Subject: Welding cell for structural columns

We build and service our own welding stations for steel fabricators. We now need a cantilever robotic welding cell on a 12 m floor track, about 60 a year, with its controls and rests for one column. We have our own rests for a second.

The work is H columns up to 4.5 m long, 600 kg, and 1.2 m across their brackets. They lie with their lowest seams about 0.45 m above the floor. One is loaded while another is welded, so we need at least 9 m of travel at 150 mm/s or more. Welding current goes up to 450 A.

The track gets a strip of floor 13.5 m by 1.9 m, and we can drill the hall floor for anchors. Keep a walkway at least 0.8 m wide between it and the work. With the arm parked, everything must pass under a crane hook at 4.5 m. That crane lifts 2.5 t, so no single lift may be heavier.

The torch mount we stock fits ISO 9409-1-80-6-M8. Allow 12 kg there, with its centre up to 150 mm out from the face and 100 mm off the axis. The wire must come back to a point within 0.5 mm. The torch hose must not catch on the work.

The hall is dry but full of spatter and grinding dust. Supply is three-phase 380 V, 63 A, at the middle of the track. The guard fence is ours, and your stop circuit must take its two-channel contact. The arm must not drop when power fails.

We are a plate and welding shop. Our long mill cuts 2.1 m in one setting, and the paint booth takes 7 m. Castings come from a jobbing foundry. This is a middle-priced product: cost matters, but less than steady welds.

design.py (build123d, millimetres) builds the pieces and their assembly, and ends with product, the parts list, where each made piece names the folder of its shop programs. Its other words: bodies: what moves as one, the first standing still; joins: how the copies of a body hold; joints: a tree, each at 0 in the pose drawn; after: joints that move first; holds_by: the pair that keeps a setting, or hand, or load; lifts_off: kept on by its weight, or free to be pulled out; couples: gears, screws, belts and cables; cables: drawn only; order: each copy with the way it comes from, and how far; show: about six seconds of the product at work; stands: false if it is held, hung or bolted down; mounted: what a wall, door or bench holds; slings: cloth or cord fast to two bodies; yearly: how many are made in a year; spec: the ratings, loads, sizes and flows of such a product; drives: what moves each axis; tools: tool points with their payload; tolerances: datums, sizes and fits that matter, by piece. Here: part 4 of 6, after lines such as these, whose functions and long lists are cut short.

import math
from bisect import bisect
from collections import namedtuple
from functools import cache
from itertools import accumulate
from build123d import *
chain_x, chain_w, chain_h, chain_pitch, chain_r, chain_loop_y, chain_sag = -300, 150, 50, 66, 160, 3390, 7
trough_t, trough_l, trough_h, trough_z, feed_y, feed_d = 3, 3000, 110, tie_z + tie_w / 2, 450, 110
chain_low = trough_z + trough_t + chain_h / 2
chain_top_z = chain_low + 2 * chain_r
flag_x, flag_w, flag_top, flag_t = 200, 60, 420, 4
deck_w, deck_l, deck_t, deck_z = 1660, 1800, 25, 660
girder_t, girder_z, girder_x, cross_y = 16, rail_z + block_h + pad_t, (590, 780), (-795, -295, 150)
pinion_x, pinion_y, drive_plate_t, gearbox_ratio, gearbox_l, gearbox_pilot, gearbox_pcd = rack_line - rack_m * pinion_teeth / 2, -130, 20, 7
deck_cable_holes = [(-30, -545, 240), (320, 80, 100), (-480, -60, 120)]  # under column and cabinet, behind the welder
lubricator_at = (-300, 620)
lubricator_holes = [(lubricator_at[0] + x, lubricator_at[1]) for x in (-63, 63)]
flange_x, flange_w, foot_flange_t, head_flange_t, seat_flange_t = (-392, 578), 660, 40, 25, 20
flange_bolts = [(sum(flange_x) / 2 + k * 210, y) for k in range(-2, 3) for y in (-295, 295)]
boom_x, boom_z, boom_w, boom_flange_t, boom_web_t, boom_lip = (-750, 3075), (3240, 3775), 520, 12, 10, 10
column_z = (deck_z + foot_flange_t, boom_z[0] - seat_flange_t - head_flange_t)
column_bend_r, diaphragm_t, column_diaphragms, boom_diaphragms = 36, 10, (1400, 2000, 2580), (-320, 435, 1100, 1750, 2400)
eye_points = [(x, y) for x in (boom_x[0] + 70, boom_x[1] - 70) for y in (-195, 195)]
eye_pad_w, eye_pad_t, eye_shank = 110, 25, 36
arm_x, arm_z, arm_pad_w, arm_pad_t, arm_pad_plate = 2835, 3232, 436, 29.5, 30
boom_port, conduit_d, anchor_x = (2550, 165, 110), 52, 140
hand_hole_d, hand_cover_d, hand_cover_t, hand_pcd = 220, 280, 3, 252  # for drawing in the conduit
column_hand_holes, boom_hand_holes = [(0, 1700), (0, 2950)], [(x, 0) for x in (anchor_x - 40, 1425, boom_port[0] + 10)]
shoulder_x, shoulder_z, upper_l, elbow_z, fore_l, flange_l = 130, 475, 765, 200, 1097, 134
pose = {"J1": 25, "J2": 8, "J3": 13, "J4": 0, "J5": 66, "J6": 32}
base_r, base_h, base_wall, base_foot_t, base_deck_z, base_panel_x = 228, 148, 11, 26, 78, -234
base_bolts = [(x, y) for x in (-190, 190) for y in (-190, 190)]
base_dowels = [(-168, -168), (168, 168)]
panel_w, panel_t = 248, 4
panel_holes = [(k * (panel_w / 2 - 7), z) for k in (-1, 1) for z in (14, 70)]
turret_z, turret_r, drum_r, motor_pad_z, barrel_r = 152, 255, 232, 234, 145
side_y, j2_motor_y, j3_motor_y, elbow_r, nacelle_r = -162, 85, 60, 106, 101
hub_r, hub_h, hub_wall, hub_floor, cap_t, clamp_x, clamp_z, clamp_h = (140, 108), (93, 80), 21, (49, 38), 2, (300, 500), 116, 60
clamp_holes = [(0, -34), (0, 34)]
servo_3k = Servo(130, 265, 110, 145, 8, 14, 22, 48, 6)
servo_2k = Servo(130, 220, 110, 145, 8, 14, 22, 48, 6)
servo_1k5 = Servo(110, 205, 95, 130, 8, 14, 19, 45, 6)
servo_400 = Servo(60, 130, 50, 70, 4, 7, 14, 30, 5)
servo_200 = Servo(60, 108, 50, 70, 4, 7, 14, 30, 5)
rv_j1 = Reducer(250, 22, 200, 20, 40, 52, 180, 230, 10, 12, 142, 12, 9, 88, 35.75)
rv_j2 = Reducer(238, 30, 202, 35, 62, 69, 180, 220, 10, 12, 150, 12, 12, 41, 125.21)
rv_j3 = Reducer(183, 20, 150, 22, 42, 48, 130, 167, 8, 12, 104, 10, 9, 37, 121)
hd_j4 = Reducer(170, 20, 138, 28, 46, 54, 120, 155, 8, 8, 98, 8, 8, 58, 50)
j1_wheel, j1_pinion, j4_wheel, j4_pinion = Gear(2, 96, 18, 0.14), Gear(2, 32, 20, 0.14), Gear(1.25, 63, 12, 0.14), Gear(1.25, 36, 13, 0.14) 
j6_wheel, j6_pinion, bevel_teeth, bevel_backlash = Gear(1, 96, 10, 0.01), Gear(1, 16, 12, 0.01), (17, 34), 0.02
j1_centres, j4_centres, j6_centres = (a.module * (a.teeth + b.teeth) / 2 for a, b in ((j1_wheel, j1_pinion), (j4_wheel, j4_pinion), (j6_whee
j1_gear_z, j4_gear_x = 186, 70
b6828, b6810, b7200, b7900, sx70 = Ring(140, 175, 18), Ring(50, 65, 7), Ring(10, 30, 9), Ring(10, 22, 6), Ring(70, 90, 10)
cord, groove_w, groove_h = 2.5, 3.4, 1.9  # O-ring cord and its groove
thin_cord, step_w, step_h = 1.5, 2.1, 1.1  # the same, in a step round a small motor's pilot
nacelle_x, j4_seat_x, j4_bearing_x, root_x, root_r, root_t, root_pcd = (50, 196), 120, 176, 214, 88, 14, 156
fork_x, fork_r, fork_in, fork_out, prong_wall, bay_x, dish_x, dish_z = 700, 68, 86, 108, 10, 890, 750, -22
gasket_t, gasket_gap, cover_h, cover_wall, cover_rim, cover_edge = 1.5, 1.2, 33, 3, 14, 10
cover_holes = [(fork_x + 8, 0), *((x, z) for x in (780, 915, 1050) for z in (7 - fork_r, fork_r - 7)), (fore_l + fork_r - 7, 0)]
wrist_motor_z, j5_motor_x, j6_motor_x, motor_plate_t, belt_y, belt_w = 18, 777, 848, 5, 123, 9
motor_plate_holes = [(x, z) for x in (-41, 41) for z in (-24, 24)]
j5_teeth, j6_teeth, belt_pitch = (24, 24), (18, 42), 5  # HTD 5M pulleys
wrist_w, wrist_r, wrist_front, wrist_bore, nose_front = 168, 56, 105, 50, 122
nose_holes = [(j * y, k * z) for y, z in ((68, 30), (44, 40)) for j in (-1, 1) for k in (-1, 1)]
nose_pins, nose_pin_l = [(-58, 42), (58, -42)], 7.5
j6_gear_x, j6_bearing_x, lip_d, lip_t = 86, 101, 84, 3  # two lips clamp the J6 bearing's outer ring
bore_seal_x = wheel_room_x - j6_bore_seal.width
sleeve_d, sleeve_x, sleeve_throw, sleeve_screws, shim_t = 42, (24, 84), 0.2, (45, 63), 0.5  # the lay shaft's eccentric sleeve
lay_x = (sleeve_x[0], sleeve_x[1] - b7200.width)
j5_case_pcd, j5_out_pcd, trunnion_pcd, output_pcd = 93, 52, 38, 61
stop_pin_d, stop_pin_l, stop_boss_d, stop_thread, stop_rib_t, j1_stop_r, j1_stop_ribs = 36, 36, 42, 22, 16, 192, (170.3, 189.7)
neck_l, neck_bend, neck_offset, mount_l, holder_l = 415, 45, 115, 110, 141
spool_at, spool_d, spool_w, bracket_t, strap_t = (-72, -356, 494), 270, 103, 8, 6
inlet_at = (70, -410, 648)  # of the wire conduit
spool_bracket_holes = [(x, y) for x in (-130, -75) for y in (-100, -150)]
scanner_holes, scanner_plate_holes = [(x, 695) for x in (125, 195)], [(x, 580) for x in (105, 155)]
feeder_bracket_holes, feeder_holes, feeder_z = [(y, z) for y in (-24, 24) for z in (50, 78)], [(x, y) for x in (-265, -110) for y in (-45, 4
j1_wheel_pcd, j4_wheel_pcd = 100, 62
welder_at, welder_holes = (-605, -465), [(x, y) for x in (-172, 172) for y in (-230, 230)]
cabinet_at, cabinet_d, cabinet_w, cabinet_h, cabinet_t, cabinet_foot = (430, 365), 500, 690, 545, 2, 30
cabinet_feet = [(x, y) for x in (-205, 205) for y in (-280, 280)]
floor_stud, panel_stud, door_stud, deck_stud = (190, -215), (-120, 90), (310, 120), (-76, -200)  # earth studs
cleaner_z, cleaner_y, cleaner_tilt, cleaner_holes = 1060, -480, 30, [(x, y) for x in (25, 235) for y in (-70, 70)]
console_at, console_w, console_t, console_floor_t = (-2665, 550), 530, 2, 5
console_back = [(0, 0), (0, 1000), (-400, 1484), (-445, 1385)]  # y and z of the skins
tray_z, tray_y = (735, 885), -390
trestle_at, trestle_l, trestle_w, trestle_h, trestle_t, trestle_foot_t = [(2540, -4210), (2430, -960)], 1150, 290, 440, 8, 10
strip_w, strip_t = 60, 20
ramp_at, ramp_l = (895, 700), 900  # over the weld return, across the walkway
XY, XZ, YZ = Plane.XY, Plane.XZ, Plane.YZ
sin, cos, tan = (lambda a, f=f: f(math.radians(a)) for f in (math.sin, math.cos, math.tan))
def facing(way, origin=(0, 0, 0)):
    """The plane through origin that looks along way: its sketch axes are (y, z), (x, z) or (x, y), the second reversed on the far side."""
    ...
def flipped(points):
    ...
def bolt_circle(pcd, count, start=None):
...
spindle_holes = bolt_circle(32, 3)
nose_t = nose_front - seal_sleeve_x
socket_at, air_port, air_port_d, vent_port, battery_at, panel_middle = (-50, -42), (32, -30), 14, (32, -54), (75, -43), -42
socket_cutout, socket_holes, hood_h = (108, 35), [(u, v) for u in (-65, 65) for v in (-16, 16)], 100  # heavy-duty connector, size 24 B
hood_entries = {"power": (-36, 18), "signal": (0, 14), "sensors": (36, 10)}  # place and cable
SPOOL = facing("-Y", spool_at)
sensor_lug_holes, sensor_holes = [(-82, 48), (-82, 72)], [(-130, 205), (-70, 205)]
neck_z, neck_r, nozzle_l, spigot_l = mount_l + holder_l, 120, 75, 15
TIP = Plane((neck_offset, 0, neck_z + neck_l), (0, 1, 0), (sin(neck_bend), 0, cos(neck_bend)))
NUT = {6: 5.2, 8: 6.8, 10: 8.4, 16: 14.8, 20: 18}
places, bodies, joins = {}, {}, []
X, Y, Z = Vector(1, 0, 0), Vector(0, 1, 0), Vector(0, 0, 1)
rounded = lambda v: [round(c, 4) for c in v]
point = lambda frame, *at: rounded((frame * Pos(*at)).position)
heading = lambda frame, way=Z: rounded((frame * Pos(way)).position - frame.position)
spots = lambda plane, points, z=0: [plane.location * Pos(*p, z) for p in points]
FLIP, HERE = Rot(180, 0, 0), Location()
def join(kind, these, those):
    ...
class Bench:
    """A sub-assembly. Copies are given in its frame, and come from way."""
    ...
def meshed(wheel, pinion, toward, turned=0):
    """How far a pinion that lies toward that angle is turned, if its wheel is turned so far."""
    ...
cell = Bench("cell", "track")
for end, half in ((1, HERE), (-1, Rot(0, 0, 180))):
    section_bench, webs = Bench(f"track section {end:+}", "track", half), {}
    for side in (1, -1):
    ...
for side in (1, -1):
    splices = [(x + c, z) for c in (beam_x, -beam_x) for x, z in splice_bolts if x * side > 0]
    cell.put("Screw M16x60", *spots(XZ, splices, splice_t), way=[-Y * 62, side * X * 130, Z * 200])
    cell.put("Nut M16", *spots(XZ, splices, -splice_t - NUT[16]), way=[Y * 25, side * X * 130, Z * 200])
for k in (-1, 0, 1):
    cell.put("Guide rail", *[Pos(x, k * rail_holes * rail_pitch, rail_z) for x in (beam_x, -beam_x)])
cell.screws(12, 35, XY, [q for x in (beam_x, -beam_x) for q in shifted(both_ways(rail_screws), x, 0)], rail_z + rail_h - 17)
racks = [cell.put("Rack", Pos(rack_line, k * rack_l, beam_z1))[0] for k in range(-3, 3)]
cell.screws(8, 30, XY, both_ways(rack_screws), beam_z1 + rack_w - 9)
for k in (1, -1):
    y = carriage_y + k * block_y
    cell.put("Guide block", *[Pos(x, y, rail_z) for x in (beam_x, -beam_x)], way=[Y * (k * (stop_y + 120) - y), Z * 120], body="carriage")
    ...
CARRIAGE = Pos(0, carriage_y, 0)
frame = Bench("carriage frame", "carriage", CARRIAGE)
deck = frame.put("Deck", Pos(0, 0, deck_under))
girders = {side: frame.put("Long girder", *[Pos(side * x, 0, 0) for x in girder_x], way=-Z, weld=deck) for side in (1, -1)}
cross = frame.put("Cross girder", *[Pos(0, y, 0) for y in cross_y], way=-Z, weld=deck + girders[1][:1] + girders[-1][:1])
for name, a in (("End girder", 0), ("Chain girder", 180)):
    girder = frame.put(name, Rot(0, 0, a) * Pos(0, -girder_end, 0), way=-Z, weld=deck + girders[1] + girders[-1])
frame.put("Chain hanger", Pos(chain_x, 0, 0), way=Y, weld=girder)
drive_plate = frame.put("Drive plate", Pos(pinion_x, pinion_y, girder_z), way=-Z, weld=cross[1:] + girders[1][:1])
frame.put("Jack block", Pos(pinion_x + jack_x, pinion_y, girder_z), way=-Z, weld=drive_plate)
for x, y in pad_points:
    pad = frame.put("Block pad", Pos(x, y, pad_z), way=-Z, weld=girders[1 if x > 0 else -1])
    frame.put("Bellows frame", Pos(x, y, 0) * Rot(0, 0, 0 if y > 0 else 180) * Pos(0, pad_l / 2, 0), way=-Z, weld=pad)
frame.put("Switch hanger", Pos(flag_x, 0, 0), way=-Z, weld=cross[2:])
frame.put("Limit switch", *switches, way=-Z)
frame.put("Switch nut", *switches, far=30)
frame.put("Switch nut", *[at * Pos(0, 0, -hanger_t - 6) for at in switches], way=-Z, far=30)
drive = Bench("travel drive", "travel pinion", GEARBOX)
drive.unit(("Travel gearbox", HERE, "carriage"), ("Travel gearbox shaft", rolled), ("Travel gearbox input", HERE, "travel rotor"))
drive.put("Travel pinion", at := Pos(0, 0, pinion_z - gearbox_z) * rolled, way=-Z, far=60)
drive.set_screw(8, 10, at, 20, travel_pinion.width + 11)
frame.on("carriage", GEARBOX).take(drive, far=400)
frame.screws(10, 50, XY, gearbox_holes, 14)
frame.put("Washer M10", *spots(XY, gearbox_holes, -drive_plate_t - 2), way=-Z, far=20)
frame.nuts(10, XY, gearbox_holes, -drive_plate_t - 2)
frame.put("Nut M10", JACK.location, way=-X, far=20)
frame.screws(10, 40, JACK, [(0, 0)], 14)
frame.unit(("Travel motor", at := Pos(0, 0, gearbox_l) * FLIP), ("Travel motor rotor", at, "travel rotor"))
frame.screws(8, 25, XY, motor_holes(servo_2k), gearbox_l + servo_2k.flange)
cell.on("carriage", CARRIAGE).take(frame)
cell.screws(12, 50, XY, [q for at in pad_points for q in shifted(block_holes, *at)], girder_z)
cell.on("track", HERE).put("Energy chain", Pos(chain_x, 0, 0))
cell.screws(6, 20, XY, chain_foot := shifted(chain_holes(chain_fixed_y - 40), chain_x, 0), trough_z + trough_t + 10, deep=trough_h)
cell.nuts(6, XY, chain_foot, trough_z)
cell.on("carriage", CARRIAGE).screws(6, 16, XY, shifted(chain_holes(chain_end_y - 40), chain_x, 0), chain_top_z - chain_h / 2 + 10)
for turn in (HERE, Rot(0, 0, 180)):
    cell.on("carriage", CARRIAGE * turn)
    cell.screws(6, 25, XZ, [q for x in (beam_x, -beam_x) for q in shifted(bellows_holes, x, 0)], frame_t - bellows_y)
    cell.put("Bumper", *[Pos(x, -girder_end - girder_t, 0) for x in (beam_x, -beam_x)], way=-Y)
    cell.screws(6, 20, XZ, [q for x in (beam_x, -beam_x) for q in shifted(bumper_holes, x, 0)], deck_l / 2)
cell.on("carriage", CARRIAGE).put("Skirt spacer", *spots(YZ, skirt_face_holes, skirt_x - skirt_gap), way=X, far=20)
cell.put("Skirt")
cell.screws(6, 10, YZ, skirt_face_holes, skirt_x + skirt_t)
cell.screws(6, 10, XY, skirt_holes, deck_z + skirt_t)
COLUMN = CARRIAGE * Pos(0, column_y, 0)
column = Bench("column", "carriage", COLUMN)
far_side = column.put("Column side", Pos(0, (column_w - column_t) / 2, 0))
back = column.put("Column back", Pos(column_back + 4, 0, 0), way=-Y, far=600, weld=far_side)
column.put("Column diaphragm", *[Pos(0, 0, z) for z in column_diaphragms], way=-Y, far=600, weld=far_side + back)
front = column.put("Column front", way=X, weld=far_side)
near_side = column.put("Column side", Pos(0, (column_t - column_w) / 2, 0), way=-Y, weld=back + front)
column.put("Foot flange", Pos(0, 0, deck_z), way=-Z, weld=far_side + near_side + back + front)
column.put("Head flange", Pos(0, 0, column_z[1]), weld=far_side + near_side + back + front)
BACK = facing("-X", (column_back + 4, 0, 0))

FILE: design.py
column.put("Hand cover", *spots(BACK, flipped(column_hand_holes)), way=-X, far=20)
column.screws(6, 12, BACK, flipped(hand_screws(column_hand_holes)), hand_cover_t)
cell.on("carriage", COLUMN).take(column)
cell.screws(20, 60, XY, flange_bolts, column_z[0])
boom = Bench("boom", "carriage", COLUMN)
bottom = boom.put("Boom bottom", Pos(0, 0, boom_z[0]))
boom.put("Arm pad", Pos(arm_x, 0, arm_z), way=-Z, weld=bottom)
sides = boom.put("Boom side", *[Pos(0, k * (boom_half + boom_web_t / 2), 0) for k in (1, -1)], weld=bottom)
boom.put("Boom diaphragm", *[Pos(x, 0, 0) for x in boom_diaphragms], far=600, weld=sides + bottom)
boom.put("Boom cap", Pos(boom_x[0] + boom_lip + boom_web_t / 2, 0, 0), Pos(boom_x[1] - boom_lip - boom_web_t / 2 + 4, 0, 0), far=600, weld=sides + bottom)
top = boom.put("Boom top", Pos(0, 0, boom_in[1]), weld=sides)
boom.put("Seat flange", Pos(0, 0, boom_z[0] - seat_flange_t), way=-Z, weld=bottom)
boom.put("Eye pad", *spots(XY, eye_points, boom_z[1]), weld=top)
boom.put("Lifting eye", *[at * Rot(0, 0, 35) for at in spots(XY, eye_points, boom_z[1] + eye_pad_t)], far=40)
boom.put("Boom grommet", Pos(*boom_port[:2], boom_in[0]) * FLIP, way=-Z, far=30, press=bottom)
boom.put("Hose clamp", Pos(anchor_x, 0, boom_in[0]), far=700)  # the conduit hangs from it
boom.screws(6, 55, XY, shifted(clamp_holes, anchor_x, 0), boom_in[0] + 43.5, deep=520)
boom.put("Hand cover", *spots(XY, boom_hand_holes, boom_z[1]), far=20)
boom.screws(6, 12, XY, hand_screws(boom_hand_holes), boom_z[1] + hand_cover_t)
cell.take(boom)
cell.screws(20, 70, XY, flange_bolts, boom_z[0])
cell.put("Nut M20", *spots(XY, flange_bolts, column_z[1] - NUT[20]), way=-Z, far=30)

# Arm
BASE = COLUMN * Plane((arm_x, 0, arm_z), -Y, -Z).location
TURRET = BASE * Rot(0, 0, pose["J1"])
UPPER = TURRET * Plane((shoulder_x, side_y, shoulder_z), (-sin(pose["J2"]), 0, cos(pose["J2"])), -Y).location
ELBOW = TURRET * Pos(shoulder_x, 0, shoulder_z) * Rot(0, -pose["J2"], 0) * Pos(0, 0, upper_l) * Rot(0, -pose["J3"], 0)
FOREARM = ELBOW * Pos(0, 0, elbow_z) * Rot(pose["J4"], 0, 0)
WRIST = FOREARM * Pos(fore_l, 0, 0) * Rot(0, -pose["J5"], 0)
OUTPUT = WRIST * YZ.location * Rot(0, 0, pose["J6"])
TOOL = OUTPUT * Pos(0, 0, flange_l)


def motor(joint, s, body, frame, plane, spin=0):
    """A bench with that joint's motor on plane, its shaft turned by spin; it is left in the rotor's frame."""
    bench = Bench(f"{joint} motor", body, frame * plane.location)
    bench.unit((f"{joint} motor", FLIP), (f"{joint} motor rotor", Rot(0, 0, spin) * FLIP, f"{joint} rotor"))
    return bench.on(f"{joint} rotor", bench.frame * Rot(0, 0, spin))


def mount(bench, unit, s, plane, length, far):
    if s.side >= 100:
        bench.o_ring(plane, o_ring_d(s))
    else:
        bench.o_ring(plane, s.pilot + thin_cord, thin_cord, step_h)
    bench.take(unit, plane.z_dir, far)
    bench.screws(s.screw, length, plane, motor_holes(s), s.flange)


def rings_of(joint, r, seat, case_body, output_body):
    return (f"{joint} pilot O-ring", seat.location * Pos(0, 0, -pilot_ring_z), case_body), (f"{joint} face O-ring", seat.location * Pos(0, 0, r.out - groove_h / 2), output_body)


def reducer(bench, joint, r, seat, length, output, output_body):
    """The case on its seat; output is the frame of the link that the reducer turns, seen from that seat."""
    bench.unit((f"{joint} reducer case", seat.location), (f"{joint} reducer output", bench.frame.inverse() * output, output_body), *rings_of(joint, r, seat, bench.body, output_body), way=seat.z_dir, far=150)
    bench.screws(r.case_m, length, seat, case_holes(r), r.flange_t)


def coaxial_drive(bench, joint, s, plane, length, port):
    unit = motor(joint, s, bench.body, bench.frame, plane)
    unit.put(f"{joint} input gear", FLIP, way=-Z, far=60)
    unit.set_screw(5, 6, FLIP, s.shaft / 2 + 0.4 * s.key, 20)
    mount(bench, unit, s, plane, length, 260)
    bench.plug(plane, port)


arm = Bench("arm", "turret", TURRET)
arm.put("Turret")
arm.put("Stop pin", *spots(J1_SEAT, [(j1_stop_r, 0)]), way=-Z, far=20)
arm.put("Stop pin", J2_STOP.location, way=-Y, far=20)
join("press", arm.put("J1 seal", Pos(0, 0, j1_seal_z) * FLIP, way=-Z, far=100), ["Turret-1"])
gearing = Bench("J1 reducer", "J1 input", TURRET)
gearing.unit(("J1 reducer case", J1_SEAT.location, "turret"), ("J1 reducer output", Rot(0, 0, -pose["J1"]) * J1_SEAT.location, "carriage"), ("J1 reducer input", J1_SEAT.location), *rings_of("J1", rv_j1, J1_SEAT, "turret", "carriage"))
gearing.put("J1 wheel", Pos(0, 0, j1_gear_z), far=30)
gearing.screws(6, 20, XY, bolt_circle(j1_wheel_pcd, 6), j1_gear_z + j1_wheel.width - 6.5)
arm.take(gearing, -Z, 100)
arm.screws(rv_j1.case_m, 35, J1_SEAT, case_holes(rv_j1), rv_j1.flange_t)
arm.on("carriage", BASE)
arm.put("Dowel", *spots(XY, dowel_hole(rv_j1), j1_floor - 12), way=-Z, far=30, press=["J1 reducer output-1"])
arm.put("Base", way=-Z, far=100)
UNDER = facing("-Z", (0, 0, base_deck_z))
arm.screws(rv_j1.out_m, 40, UNDER, out_holes(rv_j1))
arm.o_ring(UNDER, j1_tube_ring_d)
arm.put("J1 cable tube", Pos(0, 0, base_deck_z), way=-Z, far=260)
arm.screws(5, 14, UNDER, flipped(j1_tube_holes), 6)
arm.put("Earth bolt", *spots(UNDER, flipped([base_stud])), way=-Z, far=100)
arm.put("Vent fitting", *spots(UNDER, flipped(j1_vent)), way=-Z, far=100)
panel = Bench("connector panel", "carriage", BASE * PANEL.location)
panel.put("Connector panel")
panel.unit(*[(piece, Pos(*socket_at, panel_t)) for piece in ("Base socket", "Base plug")], far=20)
panel.screws(4, 8, XY, shifted(socket_holes, *socket_at), panel_t + 5)
panel.put("Breather", Pos(*vent_port, panel_t), far=25)
panel.put("Switch nut", Pos(*vent_port, -6), way=-Z, far=25)
panel.put("Hose grommet", Pos(*air_port), far=10, press=["Connector panel-1"])
INSIDE = facing("-Z", (*battery_at, 0))
panel.put("Board spacer", *spots(INSIDE, battery_board_holes), way=-Z, far=10)
panel.put("Battery board", INSIDE.location * Pos(0, 0, 10), way=-Z, far=20)
panel.screws(3, 6, INSIDE, battery_board_holes, 10 + board_t)
arm.take(panel, -X, 60)
arm.screws(5, 12, PANEL, flipped(panel_holes), panel_t)

arm.on("turret", TURRET)
arm.put("Earth bolt", Pos(*turret_stud, motor_pad_z), way=[Z * 20, -X * 150])
unit = motor("J1", servo_2k, "turret", TURRET, J1_MOTOR, meshed(j1_wheel, j1_pinion, 180))
unit.put("J1 pinion", at := Pos(0, 0, j1_gear_z - 1 - motor_pad_z), way=-Z, far=50)
unit.set_screw(6, 8, at, servo_2k.shaft / 2 + 0.4 * servo_2k.key, j1_pinion.width + 8)
mount(arm, unit, servo_2k, J1_MOTOR, 25, 80)
arm.plug(XY.offset(motor_pad_z), j1_port)
reducer(arm, "J2", rv_j2, J2_SEAT, 45, UPPER * Pos(0, 0, hub_depth(rv_j2) - rv_j2.out), "upper arm")
coaxial_drive(arm, "J2", servo_3k, J2_MOTOR, 25, j2_port)

arm.on("upper arm", UPPER)
arm.put("Dowel", *spots(XY, dowel_hole(rv_j2), hub_depth(rv_j2) - 12), far=30, press=["J2 reducer output-1"])
arm.put("Upper arm", far=80)
elbow = Bench("elbow", "elbow", ELBOW)
elbow.put("Elbow housing")
elbow.put("Stop pin", J3_STOP.location, way=-Y, far=20)
J3_HUB = UPPER * hubs[1][0].location
reducer(elbow, "J3", rv_j3, J3_SEAT, 35, J3_HUB * Pos(0, 0, hub_depth(rv_j3) - rv_j3.out), "upper arm")
elbow.put("Earth bolt", *spots(J3_MOTOR, [elbow_stud]), way=Y, far=20)
coaxial_drive(elbow, "J3", servo_1k5, J3_MOTOR, 25, j3_port)
elbow.on("upper arm", J3_HUB).put("Dowel", *spots(XY, dowel_hole(rv_j3), hub_depth(rv_j3) - 12), far=30, press=["J3 reducer output-1"])
elbow.on("elbow", ELBOW)
gearing = Bench("J4 reducer", "J4 input", ELBOW)
gearing.unit(("J4 reducer case", J4_SEAT.location, "elbow"), ("J4 reducer output", J4_SEAT.location, "forearm"), ("J4 reducer input", J4_SEAT.location), *rings_of("J4", hd_j4, J4_SEAT, "elbow", "forearm"))
J4_GEAR = J4_BACK.offset(nacelle_x[0] - j4_gear_x - j4_wheel.width)
gearing.put("J4 wheel", J4_GEAR.location, way=-X, far=30)
gearing.screws(3, 12, J4_GEAR, bolt_circle(j4_wheel_pcd, 6), j4_wheel.width - 3.5)
elbow.take(gearing, X, 150)
elbow.screws(hd_j4.case_m, 35, J4_SEAT, case_holes(hd_j4), hd_j4.flange_t)
unit = motor("J4", servo_400, "elbow", ELBOW, J4_MOTOR, meshed(j4_wheel, j4_pinion, 180))
unit.put("J4 pinion", at := Pos(0, 0, nacelle_x[0] - j4_gear_x - j4_wheel.width - 0.5), way=-Z, far=40)
unit.set_screw(4, 6, at, 9, j4_pinion.width + 6)
mount(elbow, unit, servo_400, J4_MOTOR, 14, 60)
for at in j4_ports:
    elbow.plug(J4_BACK, at)
shaft = Bench("J4 shaft", "forearm", FOREARM * YZ.location)
shaft.put("J4 shaft")
shaft.bearing("6828", Pos(0, 0, j4_bearing_x), "forearm", "elbow", "J4 shaft-1", -Z, 40)
shaft.put("J4 cable tube", Pos(0, 0, nacelle_x[0]), way=-Z, far=30, press=["J4 shaft-1"])
elbow.take(shaft, X, 200)
elbow.screws(hd_j4.out_m, 25, J4_AXIS, out_holes(hd_j4), j4_face_x + 12, "forearm")
elbow.put("J4 seal", J4_BACK.location * FLIP, way=-X, far=20, press=["Elbow housing-1"])
arm.take(elbow, -Z, 80)
for (plane, r, radius, h, floor), cap, length in zip(hubs, ("Shoulder cap", "Elbow cap"), (40, 35)):
    arm.screws(r.out_m, length, plane, out_holes(r), floor)
    arm.plug(plane.offset(floor), (0, 0))
    arm.put(cap, plane.offset(h).location, far=20)
    arm.screws(5, 10, plane, cap_holes(radius), h + cap_t)
arm.put("Hose clamp", *[Pos(x, 0, clamp_z) for x in clamp_x], far=30)
arm.screws(6, 55, XY, [q for x in clamp_x for q in shifted(clamp_holes, x, 0)], clamp_z + 43.5)

# Wrist: belt, bevel pair, lay shaft and spur pair drive the hollow output. Its gears are greased for life
# Carrier, nose, seal sleeve, trunnion and J5 reducer are bedded in flange sealant
wrist = Bench("wrist", "wrist", WRIST)
wrist.put("Wrist")
lay_turn = meshed(j6_wheel, j6_pinion, 180, pose["J6"])
LAY = WRIST * Pos(0, -j6_centres, 0) * YZ.location * Rot(0, 0, lay_turn)
lay = Bench("lay shaft", "J6 lay shaft", LAY)
lay.put("J6 lay shaft")
lay.bearing("7200", Pos(0, 0, lay_x[1]), "J6 lay shaft", "wrist", "J6 lay shaft-1", -Z)
lay.put("Lay shaft spacer", Pos(0, 0, lay_x[0] + b7200.width), way=-Z, far=80)
lay.put("Lay shaft sleeve", Rot(0, 0, -lay_turn), way=-Z, far=80, body="wrist")
lay.bearing("7200", Pos(0, 0, lay_x[0]), "J6 lay shaft", "wrist", "J6 lay shaft-1", -Z)
lay.put("Sleeve shim", Rot(0, 0, -lay_turn) * Pos(0, sleeve_throw, sleeve_x[0] - shim_t), way=-Z, far=20, body="wrist")
lay.put("Bevel wheel", way=-Z, far=30)
lay.screws(4, 12, facing("-Z", (0, 0, 6.5)), [(0, 0)])
wrist.take(lay, X, 110)
wrist.put("Set screw M6x30", *spots(XY, sleeve_screw_points, sleeve_throw + sleeve_d / 2 + 30), far=40)
wrist.put("Wrist plug", LAY_BACK.location, way=-X, far=20, press=["Wrist-1"])
wrist.put("J6 bore seal", YZ.offset(bore_seal_x).location, way=X, far=40, press=["Wrist-1"])
output = Bench("J6 output", "wrist", WRIST * WRIST_FRONT.location)
carrier = output.put("Bearing carrier")

output.put("Pin", *spots(XY, nose_pins), far=20, press=carrier)
output.on("flange", OUTPUT).put("J6 output shaft", way=-Z, far=50)
output.bearing("SX70", Pos(0, 0, j6_bearing_x), "flange", "wrist", "J6 output shaft-1", Z, 40)
output.put("Seal sleeve", far=30)
output.put("Pin", *spots(XY, output_pin, shaft_end - 6), far=20, press=["J6 output shaft-1"])
wrist.take(output, X, 40)
NOSE = YZ.offset(seal_sleeve_x)
wrist.put("Wrist nose", NOSE.location, way=X, far=30)
wrist.screws(5, 20, NOSE, nose_holes, nose_t - 5.5)
wrist.put("J6 seal", YZ.offset(nose_front).location * FLIP, way=X, far=20, press=["Wrist nose-1"])
wrist.on("flange", OUTPUT).put("Tool flange", Pos(0, 0, output_end), far=20)
wrist.screws(4, 12, XY, bolt_circle(output_pcd, 8), flange_l - 4.5)

fore = Bench("forearm", "forearm", FOREARM)
fore.put("Forearm")
fore.put("Forearm grommet", YZ.location * Pos(0, torch_way_z, dish_x - dish_t), way=X, far=20, press=["Forearm-1"])
fore.take(wrist, X, 200)
J5_AT = FOREARM.inverse() * WRIST
J5_OUT = Plane(J5_AT * facing("+Y", (0, fork_out, 0)).location)
fore.unit(("J5 reducer case", J5_SIDE[1].location), ("J5 reducer output", J5_OUT.location, "wrist"), ("J5 reducer input", J5_SIDE[1].location, "J5 input"), way=Y, far=50)
fore.screws(4, 14, J5_SIDE[1], bolt_circle(j5_case_pcd, 6), 8)
fore.screws(5, 35, J5_OUT, bolt_circle(j5_out_pcd, 6), -1, "wrist")
TRUNNION = WRIST * WRIST_SIDE[-1].location
BEVEL = WRIST * facing("-Y", (0, -j6_centres, 0)).location * Rot(0, 0, 180 / bevel_teeth[0] - (lay_turn - 180) * bevel_teeth[1] / bevel_teeth[0])
pivot = Bench("trunnion", "J6 input", BEVEL)
pivot.put("Bevel pinion")
pivot.put("Pinion shim", Pos(0, 0, 24 - shim_t), far=60)
pivot.bearing("7900", Pos(0, 0, 24), "J6 input", "wrist", "Bevel pinion-1", Z)
pivot.put("Input shaft spacer", Pos(0, 0, 24 + b7900.width), far=60)
pivot.on("wrist", TRUNNION).put("Trunnion", far=70)
pivot.bearing("6810", Pos(0, 0, trunnion_l - 4 - b6810.width), "wrist", "forearm", "Trunnion-1", -Z, 50)
pivot.on("J6 input", BEVEL).bearing("7900", Pos(0, 0, 24 + b7900.width + input_gap), "J6 input", "wrist", "Bevel pinion-1", Z)
fore.take(pivot, -Y, 60)
fore.screws(4, 25, Plane(FOREARM.inverse() * TRUNNION), bolt_circle(trunnion_pcd, 4), trunnion_l - 5, "wrist")
driven = {1: FOREARM * J5_SIDE[1].location, -1: BEVEL * Pos(0, 0, fork_out - j6_centres)}
for side, joint, s, counts in ((1, "J5", servo_200, j5_teeth), (-1, "J6", servo_400, j6_teeth)):
    seat = wrist_motors[side]
    unit = motor(joint, s, "forearm", FOREARM, Plane(seat.location * FLIP))
    unit.on("forearm", FOREARM * seat.location).put("Motor plate", far=40)
    unit.screws(4, 12, facing("-Z", (0, 0, -s.flange)), motor_holes(s))
    fore.take(unit, side * Y, 150)
    fore.screws(4, 12, seat, motor_plate_holes, motor_plate_t)
    for count, at, body, r in ((counts[0], FOREARM * seat.location, f"{joint} rotor", 9), (counts[1], driven[side], f"{joint} input", 9 if side > 0 else 6.2)):
        fore.on(body, at).put(f"Pulley {count}", far=40)
        if r < 9:
            fore.put("Key", Pos(0, 0, 6), far=30)
        fore.set_screw(4, 4 if r == 9 else 6, HERE, r, 9.5, 40 * (r == 9))
    aim = Vector(fore_l, seat.origin.Y, 0) - seat.origin
    fore.on("forearm", FOREARM).put(f"{joint} belt", Plane(seat.origin, aim, seat.z_dir).location)
    fore.steps[-1] = {"put": fore.steps[-1]["put"], "in_place": "wound"}
    fore.put("Cover gasket", FORK[side].offset((gasket_gap - gasket_t) / 2).location, way=side * Y, far=50)
    fore.put("Belt cover", FORK[side].offset(gasket_gap).location, way=side * Y, far=50)
    fore.screws(4, 30, FORK[side], cover_holes, gasket_gap + 22)
arm.on("forearm", FOREARM).take(fore, X, 40)
arm.screws(6, 25, YZ, bolt_circle(root_pcd, 8), root_x + root_t, aside=90)
cell.on("carriage", BASE).put("Dowel", *spots(XY, base_dowels, -12), far=30, press=["Arm pad-1"])
cell.take(arm, Z, 40)
cell.screws(20, 50, XY, base_bolts, base_foot_t, aside=120)

# Welding gear
cell.on("turret", TURRET)
cell.put("Spool bracket", way=[Z * 10, -Y * 400])
cell.screws(8, 20, XY, spool_bracket_holes, motor_pad_z + bracket_t)
cell.put("Spool spindle", SPOOL.location, way=-Y, far=30)
cell.screws(6, 20, Plane(SPOOL.offset(-bracket_t).location * FLIP), flipped(spindle_holes))
cell.fitting("Conduit inlet", XY.offset(inlet_at[2]), inlet_at[:2], bracket_t)
cell.unit(*[(piece, SPOOL.offset(8).location, "spool") for piece in ("Wire spool", "Welding wire")], way=-Y, far=130)
cell.put("Spool keeper", SPOOL.offset(spindle_l).location, way=-Y, far=20)
cell.screws(10, 25, SPOOL, [(0, 0)], spindle_l + 10)
SCANNER = facing("+Y", (0, j2_motor_y + 6, 0))
cell.put("Scanner plate", Pos(0, j2_motor_y, 0), way=Y, far=20)
cell.screws(6, 16, SCANNER, flipped(scanner_plate_holes))
cell.put("Scanner", Pos(0, j2_motor_y, 0), way=X, far=300)
cell.screws(6, 16, SCANNER, flipped(scanner_holes))
FEEDER = ELBOW * Pos(0, 0, elbow_z)
cell.on("elbow", FEEDER).put("Feeder bracket", way=-X, far=30)
cell.screws(6, 14, facing("-X", (nacelle_x[0] - 6, 0, 0)), flipped(feeder_bracket_holes))
cell.put("Wire feeder", way=-X, far=300)
cell.screws(6, 16, XY, feeder_holes, feeder_z + 6)

# Units on the deck
cell.on("carriage", CARRIAGE * Pos(*welder_at, deck_z)).unit(("Welder", HERE), ("Welder panel", HERE), ("Coolant tank", HERE))
cell.screws(8, 20, XY, welder_holes, 8)
cell.on("carriage", CARRIAGE).put("Lubricator", Pos(*lubricator_at, deck_z))
cell.screws(6, 14, XY, lubricator_holes, deck_z + 6)
for name, (x, y, _) in zip(("Cabinet deck grommet", "Welder deck grommet"), deck_cable_holes[1:]):
    cell.put(name, Pos(x, y, deck_under), far=30, press=deck)
cell.on("carriage", COLUMN).put("Cleaner bracket", way=X, far=60)
cell.screws(10, 16, TOE, toe_holes, 6)
cell.unit(("Torch cleaner", CLEANER.location), ("Cleaner head", CLEANER.location), ("Air regulator", CLEANER.location), way=CLEANER.z_dir, far=130)
cell.screws(8, 25, CLEANER, cleaner_holes, 10, aside=130)
cell.nuts(8, CLEANER, cleaner_holes, -strap_t)
CABINET = CARRIAGE * Pos(*cabinet_at, deck_z + cabinet_foot)
cell.on("carriage", CABINET).put("Earth bolt", Pos(*deck_stud, -cabinet_foot), far=20)
cell.put("Cabinet foot", *spots(XY, cabinet_feet, -cabinet_foot), far=30)
shell = Bench("cabinet", "carriage", CABINET)
floor, hood = shell.put("Cabinet floor"), shell.put("Cabinet hood")
walls = {k: shell.put(name, Pos(0, k * (cabinet_t / 2 - cab_y), 0), way=-k * Y, weld=floor + hood) for name, k in (("Cabinet side", -1), ("Cabinet fan side", 1))}
shell.put("Hinge pin", *[Pos(*hinge_at, z) for z in hinge_z], way=Y, far=20, weld=walls[-1])
FRONT = YZ.offset(cab_x)
for k, sheet in enumerate((floor, hood)):
    shell.clinch(sheet, YZ.offset(lip_x), front_holes[k::2], cabinet_t)
lips = [shell.put("Cabinet lip", Pos(lip_x, k * (cabinet_t + lip_w / 2 - cab_y), 0), way=X, far=20, weld=wall)[0] for k, wall in walls.items()]
shell.put("Earth stud", Pos(*floor_stud, cabinet_t), way=[Z * 40, X * 100], weld=floor)
PORT = facing("+Z", (*cabinet_port[:2], cabinet_t))
shell.clinch(floor, PORT, entry_screws, cabinet_t)
shell.put("Entry plate", PORT.location, way=[Z * 40, Y * 100, X * 450])
shell.put("Screw M4x12", *spots(PORT, entry_screws, entry_t), way=[Z * 40, Y * 100, X * 450])
shell.put("Chassis spacer", *spots(YZ, rack_posts, chassis_x - 20), way=X, far=30)
shell.screws(6, 10, facing("-X", (-cab_x, 0, 0)), flipped(rack_posts))
chassis = Bench("chassis", "carriage", CABINET * YZ.offset(chassis_x + chassis_t).location)
chassis.put("Chassis plate", YZ.offset(chassis_x + chassis_t).location.inverse() * Pos(chassis_x, 0, 0))
chassis.put("Servo drive", *spots(XY, drive_points), far=30)
chassis.screws(5, 10, XY, [q for at in drive_points for q in shifted(drive_holes, *at)], 4)
chassis.put("Computer", Pos(*computer_at), far=30)
chassis.screws(5, 8, XY, shifted(computer_holes, *computer_at), 3)
chassis.put("DIN rail", Pos(0, din_z), far=30)
chassis.screws(5, 6, XY, din_holes, 1)
for name, (y, *_) in rail_units.items():
    join("snap", chassis.put(name, Pos(y, din_z), far=30), ["DIN rail-1"])
chassis.put("Earth bolt", Pos(*chassis_stud), far=20)
chassis.put("Board spacer", *spots(XY, chassis_board_holes), far=10)
chassis.put("Brake board", Pos(*board_at, 10), far=30)
chassis.put("Battery board", Pos(*travel_battery_at, 10), far=30)
chassis.screws(3, 6, XY, chassis_board_holes, 10 + board_t)
shell.take(chassis, X, 500)
shell.screws(6, 12, YZ, rack_posts, chassis_x + chassis_t)
for name, way, k in (("Filter fan", "-Y", 1), ("Outlet filter", "+Y", -1)):  # the fan blows in, so the pressure keeps the fume out
    wall, corners = facing(way, (0, -k * cab_y, 0)), [(x, k * z) for x, z in filter_holes]
    shell.clinch(walls[k], wall, corners, cabinet_t, 30)
    shell.put(name, *spots(wall, [(filter_at[0], k * filter_at[1])]), way=wall.z_dir, far=60)
    shell.screws(4, 10, wall, corners, 6)
join("glue", shell.put("Cabinet gasket", Pos(lip_x, 0, 0), way=X, far=20), floor + hood + lips)
cell.take(shell)
cell.screws(8, 14, XY, cabinet_feet, cabinet_t)
INNER = facing("-X", (cab_x - cabinet_t, 0, 0))
lid = Bench("door", "cabinet door", CABINET)
sheet = lid.put("Cabinet door", Pos(INNER.origin))
lid.put("Hinge socket", *[Pos(*hinge_at, z) for z in hinge_z], way=X, far=20, weld=sheet)
lid.put("Earth stud", *spots(INNER, flipped([door_stud])), way=-X, far=10, weld=sheet)
lid.lock("cabinet door lock", FRONT, lock_at, 180)
cell.take(lid, [Z * 22, X * 80])
lid = Bench("switch panel", "carriage", CABINET)
sheet = lid.put("Switch panel", Pos(INNER.origin))
lid.put("Door stop", Pos(INNER.origin), way=-X, far=10, weld=sheet)
lid.put("Earth stud", *spots(INNER, flipped([panel_stud])), way=-X, far=10, weld=sheet)
lid.fitting("Main switch", FRONT, main_switch_at, cabinet_t)
lid.fitting("Stop button", FRONT, stop_button_at, cabinet_t)
cell.take(lid, [-Y * 27, X * 100])
cell.screws(4, 8, FRONT, front_holes)

# Console, trestles and work
CONSOLE = Pos(*console_at, console_floor_t)
console = Bench("console", "track", CONSOLE)
console_floor = console.put("Console floor", Pos(0, 0, -console_floor_t))
skins = console.put("Console back", weld=console_floor) + console.put("Console front", way=-Y, weld=console_floor)
lids = (("Console hatch", HATCH, hatch_box), ("Console door", LOW_DOOR, low_door_box))
for _, plane, box in lids:
    console.clinch(skins[1:], plane, lid_holes(*box), console_t)
console.clinch(skins[:1], SCREEN, screen_holes, console_t)
for k in (1, -1):
    console.put("Console side", Pos(k * (console_half + console_t / 2), 0, 0), way=k * X, weld=skins + console_floor)
tray = console.put("Keyboard tray", way=-Y, weld=skins[1:])
console.put("Tray plate", Pos(0, 0, tray_z[0]), Pos(0, 0, tray_z[1] - console_t), way=-Y, weld=tray)
console.put("Console crest", SCREEN.location * Pos(0, math.dist(*console_back[1:3]) - 34), way=SCREEN.z_dir, far=30, weld=skins[:1])
console.put("Console grommet", facing("+Y", (0, -console_t / 2, console_port[0])).location, way=Y, far=10, press=skins[:1])
for name, at in console_buttons.items():
    console.fitting(name, SCREEN, at, console_t, [SCREEN.y_dir * (screen_v - button_v), SCREEN.z_dir * 120])  # through the screen's opening
console.put("Touch screen", SCREEN.location * Pos(0, screen_v), way=SCREEN.z_dir, far=80)
console.screws(4, 12, SCREEN, screen_holes, 8)
for name, plane, box in lids:
    lid = Bench(name.lower(), "track", CONSOLE * plane.location)
    lid.put(name)
    lid.lock(f"{name.lower()} lock", XY.offset(console_t), (0, box[1] + lid_lock_v), -90)
    console.take(lid, [plane.y_dir * 14, plane.z_dir * 50])
    console.screws(4, 6, plane, lid_holes(*box), console_t)
cell.on("track", HERE).take(console, -X)
for k, at in enumerate(trestle_at):
    trestle = Bench(f"trestle {k + 1}", "track", Pos(*at, 0))
    top = trestle.put("Trestle top", Pos(0, 0, trestle_top))
    sides = trestle.put("Trestle side", *[Pos(0, s * (trestle_w - trestle_t) / 2, 0) for s in (1, -1)], way=-Z, weld=top)
    trestle.put("Trestle end", *[Pos(s * (trestle_l - trestle_t) / 2, 0, 0) for s in (1, -1)], way=-Z, far=500, weld=sides)
    trestle.put("Trestle foot", *[Pos(s * (trestle_l / 2 - 65), 0, 0) for s in (1, -1)], way=-Z, weld=sides)
    trestle.put("Trestle strip", *[Pos(0, s * (trestle_w - strip_w - 20) / 2, trestle_h) for s in (1, -1)], weld=top)
    trestle.put("Trestle stop", Pos(rest_stop_x, 0, trestle_h))
    trestle.screws(8, 20, XY, shifted(rest_stop_holes, rest_stop_x, 0), trestle_h + 10)
    cell.take(trestle, X, 1300)
cell.put("Cable ramp", Pos(*ramp_at, 0))
copies_of = lambda *pieces: [f"{piece}-{k + 1}" for piece in pieces for k in range(len(places[piece]))]
join("rests", cell.put("Workpiece", far=200), copies_of("Trestle strip"))
join("magnet", cell.put("Work clamp", facing("-X", work_clamp_at).location, way=-X, far=60), ["Workpiece-1"])

# Torch and seam sensor
cell.on("flange", TOOL).put("Collision sensor", far=30)
cell.screws(8, 20, XY, tool_holes, 10, deep=mount_l - 22)
cell.unit(("Torch body", HERE), ("Torch neck", HERE), ("Gas nozzle", TIP.location), way=[Z * (spigot_l + 2), *(Vector(heading(TOOL.inverse(), move)) for move in (X * 250, Z * 150))])
cell.put("Sensor plate", Pos(28, 0, 0), way=X, far=20)
cell.screws(6, 16, YZ, sensor_lug_holes, 28 + bracket_t)
cell.put("Seam sensor", way=-X, far=80)
cell.screws(6, 16, YZ, sensor_holes, 28 + bracket_t)

# ---- Cables
def on(body, frame, *points):
    return [(body, Vector(point(frame, *at[:3])), *at[3:]) for at in map(tuple, points)]


def cable(d, *legs, finish="black rubber", r=None):
    """Straight runs between the given corners, which are rounded where there is room: to a corner's fourth number, to r, or to six diameters."""
    stops = [stop for leg in legs for stop in leg]
    runs = [b[1] - a[1] for a, b in zip(stops, stops[1:])]
    wants = [0, *((*stop[2:], r or 6 * d)[0] * tan(a.get_angle(b) / 2) for stop, a, b in zip(stops[1:], runs, runs[1:])), 0]
    room = [min(1, run.length / (a + b + 1e-6)) for run, a, b in zip(runs, wants, wants[1:])]
    cuts = [want * min(a, b) for want, a, b in zip(wants, room[:1] + room, room + room[-1:])]
    through = []
    for k, run in enumerate(runs):
        for (body, corner, *_), cut in ((stops[k], cuts[k]), (stops[k + 1], -cuts[k + 1])):
            at = corner + run.normalized() * cut
            if not through or (at - Vector(through[-1][1])).length > 2:
                through.append([body, [round(v, 1) for v in at], rounded(run.normalized())])
    return {"d": d, "finish": finish, "through": through}


def plug(joint, body, s, k, d, side=False):
    """The last two corners of a lead to a motor's power (k = 1) or encoder (k = -1) socket, from behind or from the side."""
    at, way = (Vector(0, k * s.side / 2, -0.9 * s.length), k * Y) if side else (Vector(0, k * 0.43 * s.side, 3 - s.length), -Z)
    return on(body, places[f"{joint} motor"][0], at + way * (4 * d + 4), at)


def terminal(name, n, k, d=3):
    """Terminal n of a unit on the top-hat rail, in its upper (k = 1) or lower row, from the front."""
    y, w, h, depth = rail_units[name]
    return [(unit_x + depth - 18 + lift, y + 8 - w // 2 + 12 * n, din_z + k * (h / 2 - 9)) for lift in (24 + 8 * d, -7)]


def socket(drive, v, w, lift):
    y, z = drive_points[drive]
    return [(unit_x + 204 + out, y + v, z + w) for out in (lift, 0)]


def wire(d, a, b, *between, finish="grey rubber"):
    """A lead inside the cabinet from one pair of corners to another."""
    return cable(d, on("carriage", CABINET, *a[::-1], *between, *b), finish=finish)


unit_x, window_z = chassis_x + chassis_t, girder_z + 60
carried = lambda *points: on("carriage", CARRIAGE, *points)
inside = lambda *points: on("carriage", CABINET, *points)
lanes = {"gas": -43.5, "air": -32.5, "return": -14.5, "mains": 11.5, "console": 31.5, "safety": 43.5}  # across the energy chain
lane_x = lambda name: chain_x + lanes[name]


def entering(name, low, high):
    """Up through the cabinet's entry plate, from low above the floor to high inside it."""
    x, y = shifted([entries[name][:2]], *cabinet_port[:2])[0]
    return inside((x, y, low - deck_z - cabinet_foot), (x, y, high))


def chained(name, y, z):
    """From the floor up through the trough, along the energy chain, and on to the window in the first cross girder."""
    x = lane_x(name)
    return (on("track", HERE, (x, y, z), (x, feed_y - 22, z), (x, feed_y - 22, chain_low), (x, chain_loop_y + chain_r, chain_low, chain_r))
            + on("carriage", HERE, (x, chain_loop_y + chain_r, bow_top, chain_r), *[(x, *at, 1200) for at in upper_run[:2]]) + carried((x, girder_end - 60, chain_top_z), (x, cross_y[2] + 150, window_z)))


anchor_z, lying_z, trunk_r = boom_in[0] + clamp_h / 2, sum(boom_in) / 2 - 100, 3 * conduit_d
trunk_way = [Vector(at) for at in ((-50, 0, deck_z + 60), (-50, 0, anchor_z), (anchor_x + 100, 0, anchor_z), (boom_diaphragms[1] - 45, 0, lying_z), (boom_diaphragms[-1] - 150, 0, lying_z),
                                   (*boom_port[:2], lying_z + 40), (*boom_port[:2], boom_z[0] - 10))]


def trunk(u, v, low=None):
    """Up the column, along the boom and down through its port, at that place in the conduit; it comes from low under the deck."""
    at = trunk_way[0] + Vector(u, v)
    corners = [(at.X, at.Y, low or at.Z)]
    for a, b, c in zip(trunk_way, trunk_way[1:], trunk_way[2:]):
        way, onward = (b - a).normalized(), (c - b).normalized()
        at += way * ((b - at).dot(way + onward) / way.dot(way + onward))
        corners.append((*at, trunk_r + (at - b).dot(way - onward) / (2 * tan(way.get_angle(onward) / 2))))
    return on("carriage", COLUMN, *corners, (at.X, at.Y, trunk_way[-1].Z))


def dropped(u, v, z):
    """The same, and on down beside the arm's base to that depth."""
    *run, (body, end) = trunk(u, v, window_z)
    return run + [(body, Vector(end.X, end.Y, arm_z - z))]


def clamped(u, w):
    """Along the upper arm, at that place in its two clamps."""
    return on("upper arm", UPPER, (clamp_x[0] - 70, u, clamp_z + clamp_h / 2 + w), (clamp_x[1] + 60, u, clamp_z + clamp_h / 2 + w))


def hollow_j1(u, v):
    return on("carriage", BASE, (-130, v, 36)) + on("carriage", TURRET, (u, v, 36, 42)) + on("turret", TURRET, (u, v, 272, 34))


def hollow_j4(v, w):
    """Through the tube, then out of the way of the torch cable's guide."""
    return on("elbow", FEEDER, (10, v, w)) + on("forearm", FOREARM, (nacelle_x[1], v, w), *[(x, 1.9 * v, 1.9 * w) for x in (root_x + 20, 600)])


turret, elbow_, fore_ = (lambda *points, b=b, f=f: on(b, f, *points) for b, f in (("turret", TURRET), ("elbow", FEEDER), ("forearm", FOREARM)))
WELDER_AT, PANEL_AT = CARRIAGE * Pos(*welder_at, deck_z), BASE * PANEL.location
welder = lambda *points: on("carriage", WELDER_AT, *points)
board_plug = lambda u, v: [(unit_x + 10 + board_t + lift, board_at[0] + u, board_at[1] + v) for lift in (90, 0)]
rear_of = lambda at, lift, v=0: [(cab_x - contacts_depth - out, at[0] + v, at[1]) for out in (lift, 0)]
earth = lambda u, v, w: [(floor_stud[0] + k * u, floor_stud[1] + k * v, cabinet_t + (14 + k * w if w else 7)) for k in (1, 0 if w else 5 / math.hypot(u, v))]
EARTH = "#9acd32 rubber"
elbow_earth = on("elbow", ELBOW * J3_MOTOR.location, (*elbow_stud, 50), (*elbow_stud, 14))
fan_lead = [(filter_at[0], 45 - cab_y + out, filter_at[1]) for out in (25, 0)]
computer_port = lambda u, v, lift: [(unit_x + 150 + out, computer_at[0] + u, computer_at[1] + v) for out in (lift, 0)]
chassis_earth = lambda lift: [(unit_x + 14 + out, *chassis_stud) for out in (lift, 0)]
behind = lambda name, v=0: on("track", CONSOLE * SCREEN.location, *[(console_buttons[name][0], button_v + v + w, -contacts_depth + 10) for w in (-21, -70)])

base_pole = lambda name, *depths: on("carriage", PANEL_AT, *[(socket_at[0] + hood_entries[name][0], socket_at[1], panel_t + z) for z in depths or (-12, -58)])
welder_mains = entering("welder", 545, 70)[::-1] + carried((100, 25, 560), (-472, -34, 580), (-472, -34, 900), (-605, -30, 1000)) + welder((0, 310, 340))
torch_guide = fore_((600, 0, 0), (dish_x - 22, 0, torch_way_z))

# Supply rails
#   400 V 3~ 63 A from the works' mains, with earth, through the energy chain to the main switch.
#   400 V 3~ 40 A from the welder's breaker, through the welder's contactor: 24 kVA, 35 A.
#   400 V 3~ 16 A from the other breaker, through the contactor to the seven servo drives (30 A peak each): 6.5 kVA, 9.4 A.
#   24 V 20 A from the power supply. Brakes 84 W, logic of the drives 84, computer 60, console 60, lubricator 30, sensors 27,
#   contactors, relay and terminal 27, fan 8, cleaner 5: 385 W, 16 A.
#   3.6 V from the battery board in the base for the six arm encoders, and from the one in the cabinet for the travel encoder. Cells are changed with the power on.
#   50 to 500 A from the welder to the torch in a water-cooled core, and back from the work in 150 mm2 welding cable. Spool, conduit inlet, feeder and torch mount insulate the wire from the arm.
#   Earth: mains cable to the stud on the cabinet's floor, bonded on to switch panel, door, deck and chassis plate; from the chassis plate to drives, power supply and welder;
#   through the arm power cable to the base, and on to turret, elbow, J5 and J6 motors. Each motor's power lead has an earth core. The console has 24 V only.
# Loads and inputs
#   Travel motor: drive 1 (15 A peak), its brake on channel 1 of the brake board; travel power lead and travel encoder lead.
#   J1 to J6 motors: drives 2 to 7 (15, 22, 11, 4, 2, 4 A peak), their brakes on channels 2 to 7; arm power cable to the base socket, then a power lead each.
#   J1 to J6 encoders: the same drives; arm signal cable to the base socket, then an encoder lead each.
#   Safety relay, two channels: the cabinet's stop button, two limit switches, and by the safety cable the console's stop button and the site's guard.
#   It drops the contactor and the drives' safe torque off, the welder's contactor, the enable of the welder and of both lasers, and the brakes' supply.
#   While the console's override button is held, the relay passes over the limit switches, and the carriage can be jogged off them.
#   Brake release unit: with the relay open, its key and a held button free one brake.
#   Welder: terminal, by the welder control cable (start, job number, inching and gas test out; current flowing and fault back). Wire feeder: welder, in the hose bundle.
#   Scanner and seam sensor: computer; collision sensor: terminal; all by the sensor cable to the base socket, then the sensor leads.
#   Torch cleaner: outputs of the terminal. Lubricator and fan: power supply. Console: computer and power supply, by the console cable.
# Gas goes to the welder, and on with coolant and current in the hose bundle to feeder and torch; air goes to the cleaner and through the arm to the feeder.
cables = [
    # through the energy chain: mains, console, safety circuit, weld return, air, gas
    cable(26, on("track", HERE, (-1500, -290, 13)), chained("mains", -290, 13), carried((lane_x("mains"), 40, window_z)), entering("mains", window_z, 110), inside((40, -300, 200), (40, *main_switch_at), rear_of(main_switch_at, 0)[1]), r=90),
    cable(12, on("track", CONSOLE * SCREEN.location, (0, screen_v - 134, -30), (0, 0, -30)), on("track", CONSOLE, (-8, -60, 80), (-8, 150, 80), (-8, 320, 1), (620, 320, 1), (920, -880, 1)), chained("console", -330, 6),
          carried((lane_x("console"), 95, window_z)), entering("console", window_z, 70), inside((10, -235, 70), *computer_port(-80, -25, 70))),
    cable(10, behind("Stop button"), on("track", CONSOLE, (-60, -60, 900), (7, -60, 80), (7, 150, 80), (7, 295, 0), (600, 295, 0), (900, -900, 0)), chained("safety", -350, 5),
          carried((lane_x("safety"), 120, window_z), (-120, 110, 540), (150, 0, 540), (290, -20, 560)), entering("safety", 560, 60), inside((45, -290, 60), (45, 40, 100), *terminal("Safety relay", 3, -1, 6))),
    cable(5, behind("Override button"), behind("Stop button")[::-1], finish="grey rubber"),
    cable(6, on("track", CONSOLE, (-600, 300, -2), (0, 300, -2), (0, 150, 91), (0, -45, 91), (-75, -45, 900)), behind("Stop button")[::-1], finish="yellow rubber"),  # from the site's guard
    cable(24, on("track", HERE, *[Vector(work_clamp_at) - X * out for out in (work_clamp_l, 180)], (2060, -300, 12), (1900, ramp_at[1], 12)), chained("return", ramp_at[1], 12),
          carried((lane_x("return"), 0, window_z), (-442, -60, window_z), (-442, -60, 780), (-381, -260, 790), (-385, -880, 800), (-510, -880, 965)), welder((95, -326, 305)), r=90),
    cable(10, on("track", HERE, (-1500, -240, 5)), chained("air", -240, 5), air_tee := carried((lane_x("air"), 100, window_z), (-260, -40, 525)), carried((60, -75, 525), (292, -60, 525), (292, 108, 540), (292, 108, 672, 30), (330, 180, 672), (600, 140, 672), (600, -20, 678), (640, -640, 700), (520, -720, 860)),
          on("carriage", COLUMN * CLEANER.location, (40, -137, -85, 30), (110, -137, -85)), finish="blue plastic"),
    cable(10, on("track", HERE, (-1500, -215, 5)), chained("gas", -215, 5), carried((lane_x("gas"), 30, window_z), (-505, -30, window_z), (-505, -30, 800)), welder((100, 310, 140))),
    # welder: mains, control, and the hose bundle with current, gas, coolant and the feeder's lead
    cable(20, inside(*terminal("Welder contactor", 1, -1, 8)[::-1]), welder_mains, r=80),
    cable(10, inside(*terminal("IO module", 0, -1, 12)[::-1], (60, 60, 80), (60, -270, 75)), entering("welder control", 615, 75)[::-1], carried((349, -90, 615), (-300, -95, 615), (-400, 20, 615), (-490, -12, 615), (-490, -12, 1150)), welder((100, 310, 520))),
    # the bundle's loops behind the base and at the elbow give it the length for the whole turn of J1, J2 and J3
    cable(26, welder((-30, -326, 305), (-30, -420, 305), (20, -410, 50), (195, -400, 30), (190, 170, 40), (190, 260, 190)), carried((-480, -85, 870), (-480, -85, 590), (-300, -150, window_z), (-300, -480, window_z)), dropped(-12, 0, 290),
          on("carriage", BASE, (-490, 250, 290), (-540, 20, 210), (-330, -140, 190)), turret((-140, -290, 185), (50, -310, 245), (195, -300, 400), (175, -296, 590)), clamped(10, -4),
          on("upper arm", UPPER, (720, -10, 230)), elbow_((-170, -440, -110), (-170, -210, 40), (-180, -100, -20), (-180, -76, -20)), r=110),
    cable(conduit_d, trunk(0, 0), finish="black plastic"),  # corrugated conduit round the five lines to the arm
    cable(1.2, turret((spool_at[0] + spool_d / 2 - 9, inlet_at[1], spool_at[2]), Vector(inlet_at) - Z * 34), finish="copper"),
    cable(12, turret(Vector(inlet_at) + Z * 40, (inlet_at[0], inlet_at[1], 900), (-29, -385, 1073), (-208, -385, 1199)), elbow_((-560, -330, 40), (-700, -200, 120), (-610, -40, 80), (-431, 0, 0), (-320, 0, 0)), r=400),  # wire conduit
    # the torch cable is pushed in from the wrist: its rear end is a pin no thicker than itself, and a tube guides it through the forearm to the feeder
    cable(24, elbow_((-40, 0, 0), (10, 0, 0)), torch_guide, fore_((790, 0, torch_way_z), (900, 0, -70), (1010, 0, -75)), on("wrist", WRIST, (-20, 0, 0)), on("flange", TOOL, (0, 0, mount_l - spigot_l)), r=90),
    cable(30, fore_((root_x + 10, 0, 0)), torch_guide, fore_((dish_x + 6, 0, torch_way_z)), finish="white plastic", r=90),
    # travel motor, limit switches, lubricator, cleaner
    *[cable(d, inside(*socket(0, v, -45, 50)[::-1], (20, -300 - 18 * k, 150)), entering(name, 585, 60)[::-1], carried((pinion_x + 20 * k, pinion_y + 82, 585), (pinion_x + 20 * k, pinion_y + 82, 720), (pinion_x + 60 * k, pinion_y + 100, 1010)), plug("Travel", "carriage", servo_2k, k, d))
      for name, d, v, k in (("travel power", 11, -18, 1), ("travel encoder", 8, 18, -1))],
    *[cable(5, carried((flag_x + x, y, switch_z + 26), (flag_x + x, y, 525), (flag_x + x + 60, 85 + 20 * k, 525)), entering(f"limit {k + 1}", 525, 50), inside((0, -240 + 8 * k, 50), (0, 0, 30), *terminal("Safety relay", k, -1))) for k, (x, y) in enumerate(switch_points)],
    cable(6, carried((lubricator_at[0], lubricator_at[1] - 55, 690), (lubricator_at[0], 500, 690), (-150, 300, 664), (200, 150, 666)), entering("lubricator", 666, 38), inside((20, -200, 38), (20, -60, 38), *terminal("Power supply", 3, -1))),
    cable(6, carried((lubricator_at[0] - 50, lubricator_at[1], 690), (-460, lubricator_at[1], 664), (-460, 100, 700), (-460, -25, 700), (-460, -25, 502), (380, -25, 502), (pinion_x - 42, pinion_y, 420)), finish="clear"),  # grease to the pinion
    cable(8, on("carriage", COLUMN * CLEANER.location, (95, 110, 80), (95, 190, 80)), carried((520, -240, 900), (430, -232, 728), (660, -226, 690), (660, -226, 860), (440, -244, 880), (430, -250, 740), (690, -250, 715), (690, -20, 665), (420, 20, 665)),
          carried((270, 10, 666)), entering("cleaner", 666, 45), inside((-60, -335, 45), (30, -250, 22), (30, 72, 22), *terminal("IO module", 1, -1)), r=110),
    # arm power, signal and sensor cables, to the base plug
    *[cable(entries[name][2], inside(*start), entering(name, z, 60)[::-1], carried((230, -110 - x / 2, z), (x, -150 - x / 2, z), (x, -380, window_z)), dropped(*lane, 75 - x),
            on("carriage", BASE, (-470 + x, 230, -socket_at[1])), base_pole(name, 233 - x, hood_h), r=70)
      for name, start, x, z, lane in (("power", [*socket(1, -18, -45, 70)[::-1], (90, -255, 150)], -10, 555, (12, 9)), ("signal", [*socket(1, 18, -45, 70)[::-1], (120, -275, 150)], 14, 590, (12, -9)),
                                      ("sensors", computer_port(-55, -25, 120)[::-1], 34, 575, (-2, -19)))],
    # inside the arm: a power and an encoder lead to J1 and J2, and a harness of each kind on to the elbow
    *[cable(d, base_pole(at), hollow_j1(*lane), turret(*way), plug(joint, "turret", s, k, d))
      for d, k, at, joint, s, lane, way in ((10, 1, "power", "J1", servo_2k, (-14, -6), [(-54, -90, 272), (-100, -120, 330), (-128, -130, 498)]), (7, -1, "signal", "J1", servo_2k, (-13, 12), [(-50, 45, 272), (-54, 100, 280), (-110, 110, 400), (-128, 110, 486)]),
                                            (11, 1, "power", "J2", servo_3k, (0, 16), [(-52, 46, 288), (-52, 150, 300), (40, 260, 340), (130, 395, 360)]), (7, -1, "signal", "J2", servo_3k, (-2, 0), [(-48, 40, 305), (-50, 160, 320), (30, 300, 450), (90, 382, 531)]))],
    *[cable(d, base_pole(at), hollow_j1(*lane), turret((-42, -112 + 10 * k, 280), (-90, -150, 290 + 12 * k), (-70, -250, 290 + 14 * k), (70 + 25 * k, -290, 380), (110 + 25 * k, -290, 560)), clamped(u, w),
            on("upper arm", UPPER, (640, u - 60, 140), (800, u - 70, 140)), elbow_((-60, -300, -80), (-40 + 20 * k, -150, -60), (-10, -62, -75 + 14 * k)), r=90)
      for d, k, at, lane, u, w in ((14, 1, "power", (12, 2), -12, 8), (10, -1, "signal", (0, -17), -12, -12))],
    *[cable(d, elbow_((-10, -62, -75 + 14 * k), (-10, 150, -75 + 10 * k), (50 + 20 * k, 250, -110), (80 + 15 * k, 330, -170)), plug("J3", "elbow", servo_1k5, k, d), r=60) for d, k in ((10, 1), (7, -1))],
    *[cable(6, elbow_((-10, -62, -75 + 14 * k), (-40, -130, -100), (-67, -125, 58 * k)), plug("J4", "elbow", servo_400, k, 6, True)) for k in (1, -1)],
    *[cable(5, elbow_((-10, -62, -75 + 14 * k), (-25, 20 * j, -45), (-20, 30 * j, 11 * k)), hollow_j4(11 * j, 11 * k), fore_(*way), plug(joint, "forearm", s, k, 5))
      for k in (1, -1) for j, joint, s, way in ((-1, "J5", servo_200, [(730, -25, wrist_motor_z + 24 * k)]), (1, "J6", servo_400, [(730, -45, 10 + 8 * k), (812.5, -45, 14 + 8 * k), (812.5, 60, 18 + 15 * k)]))],
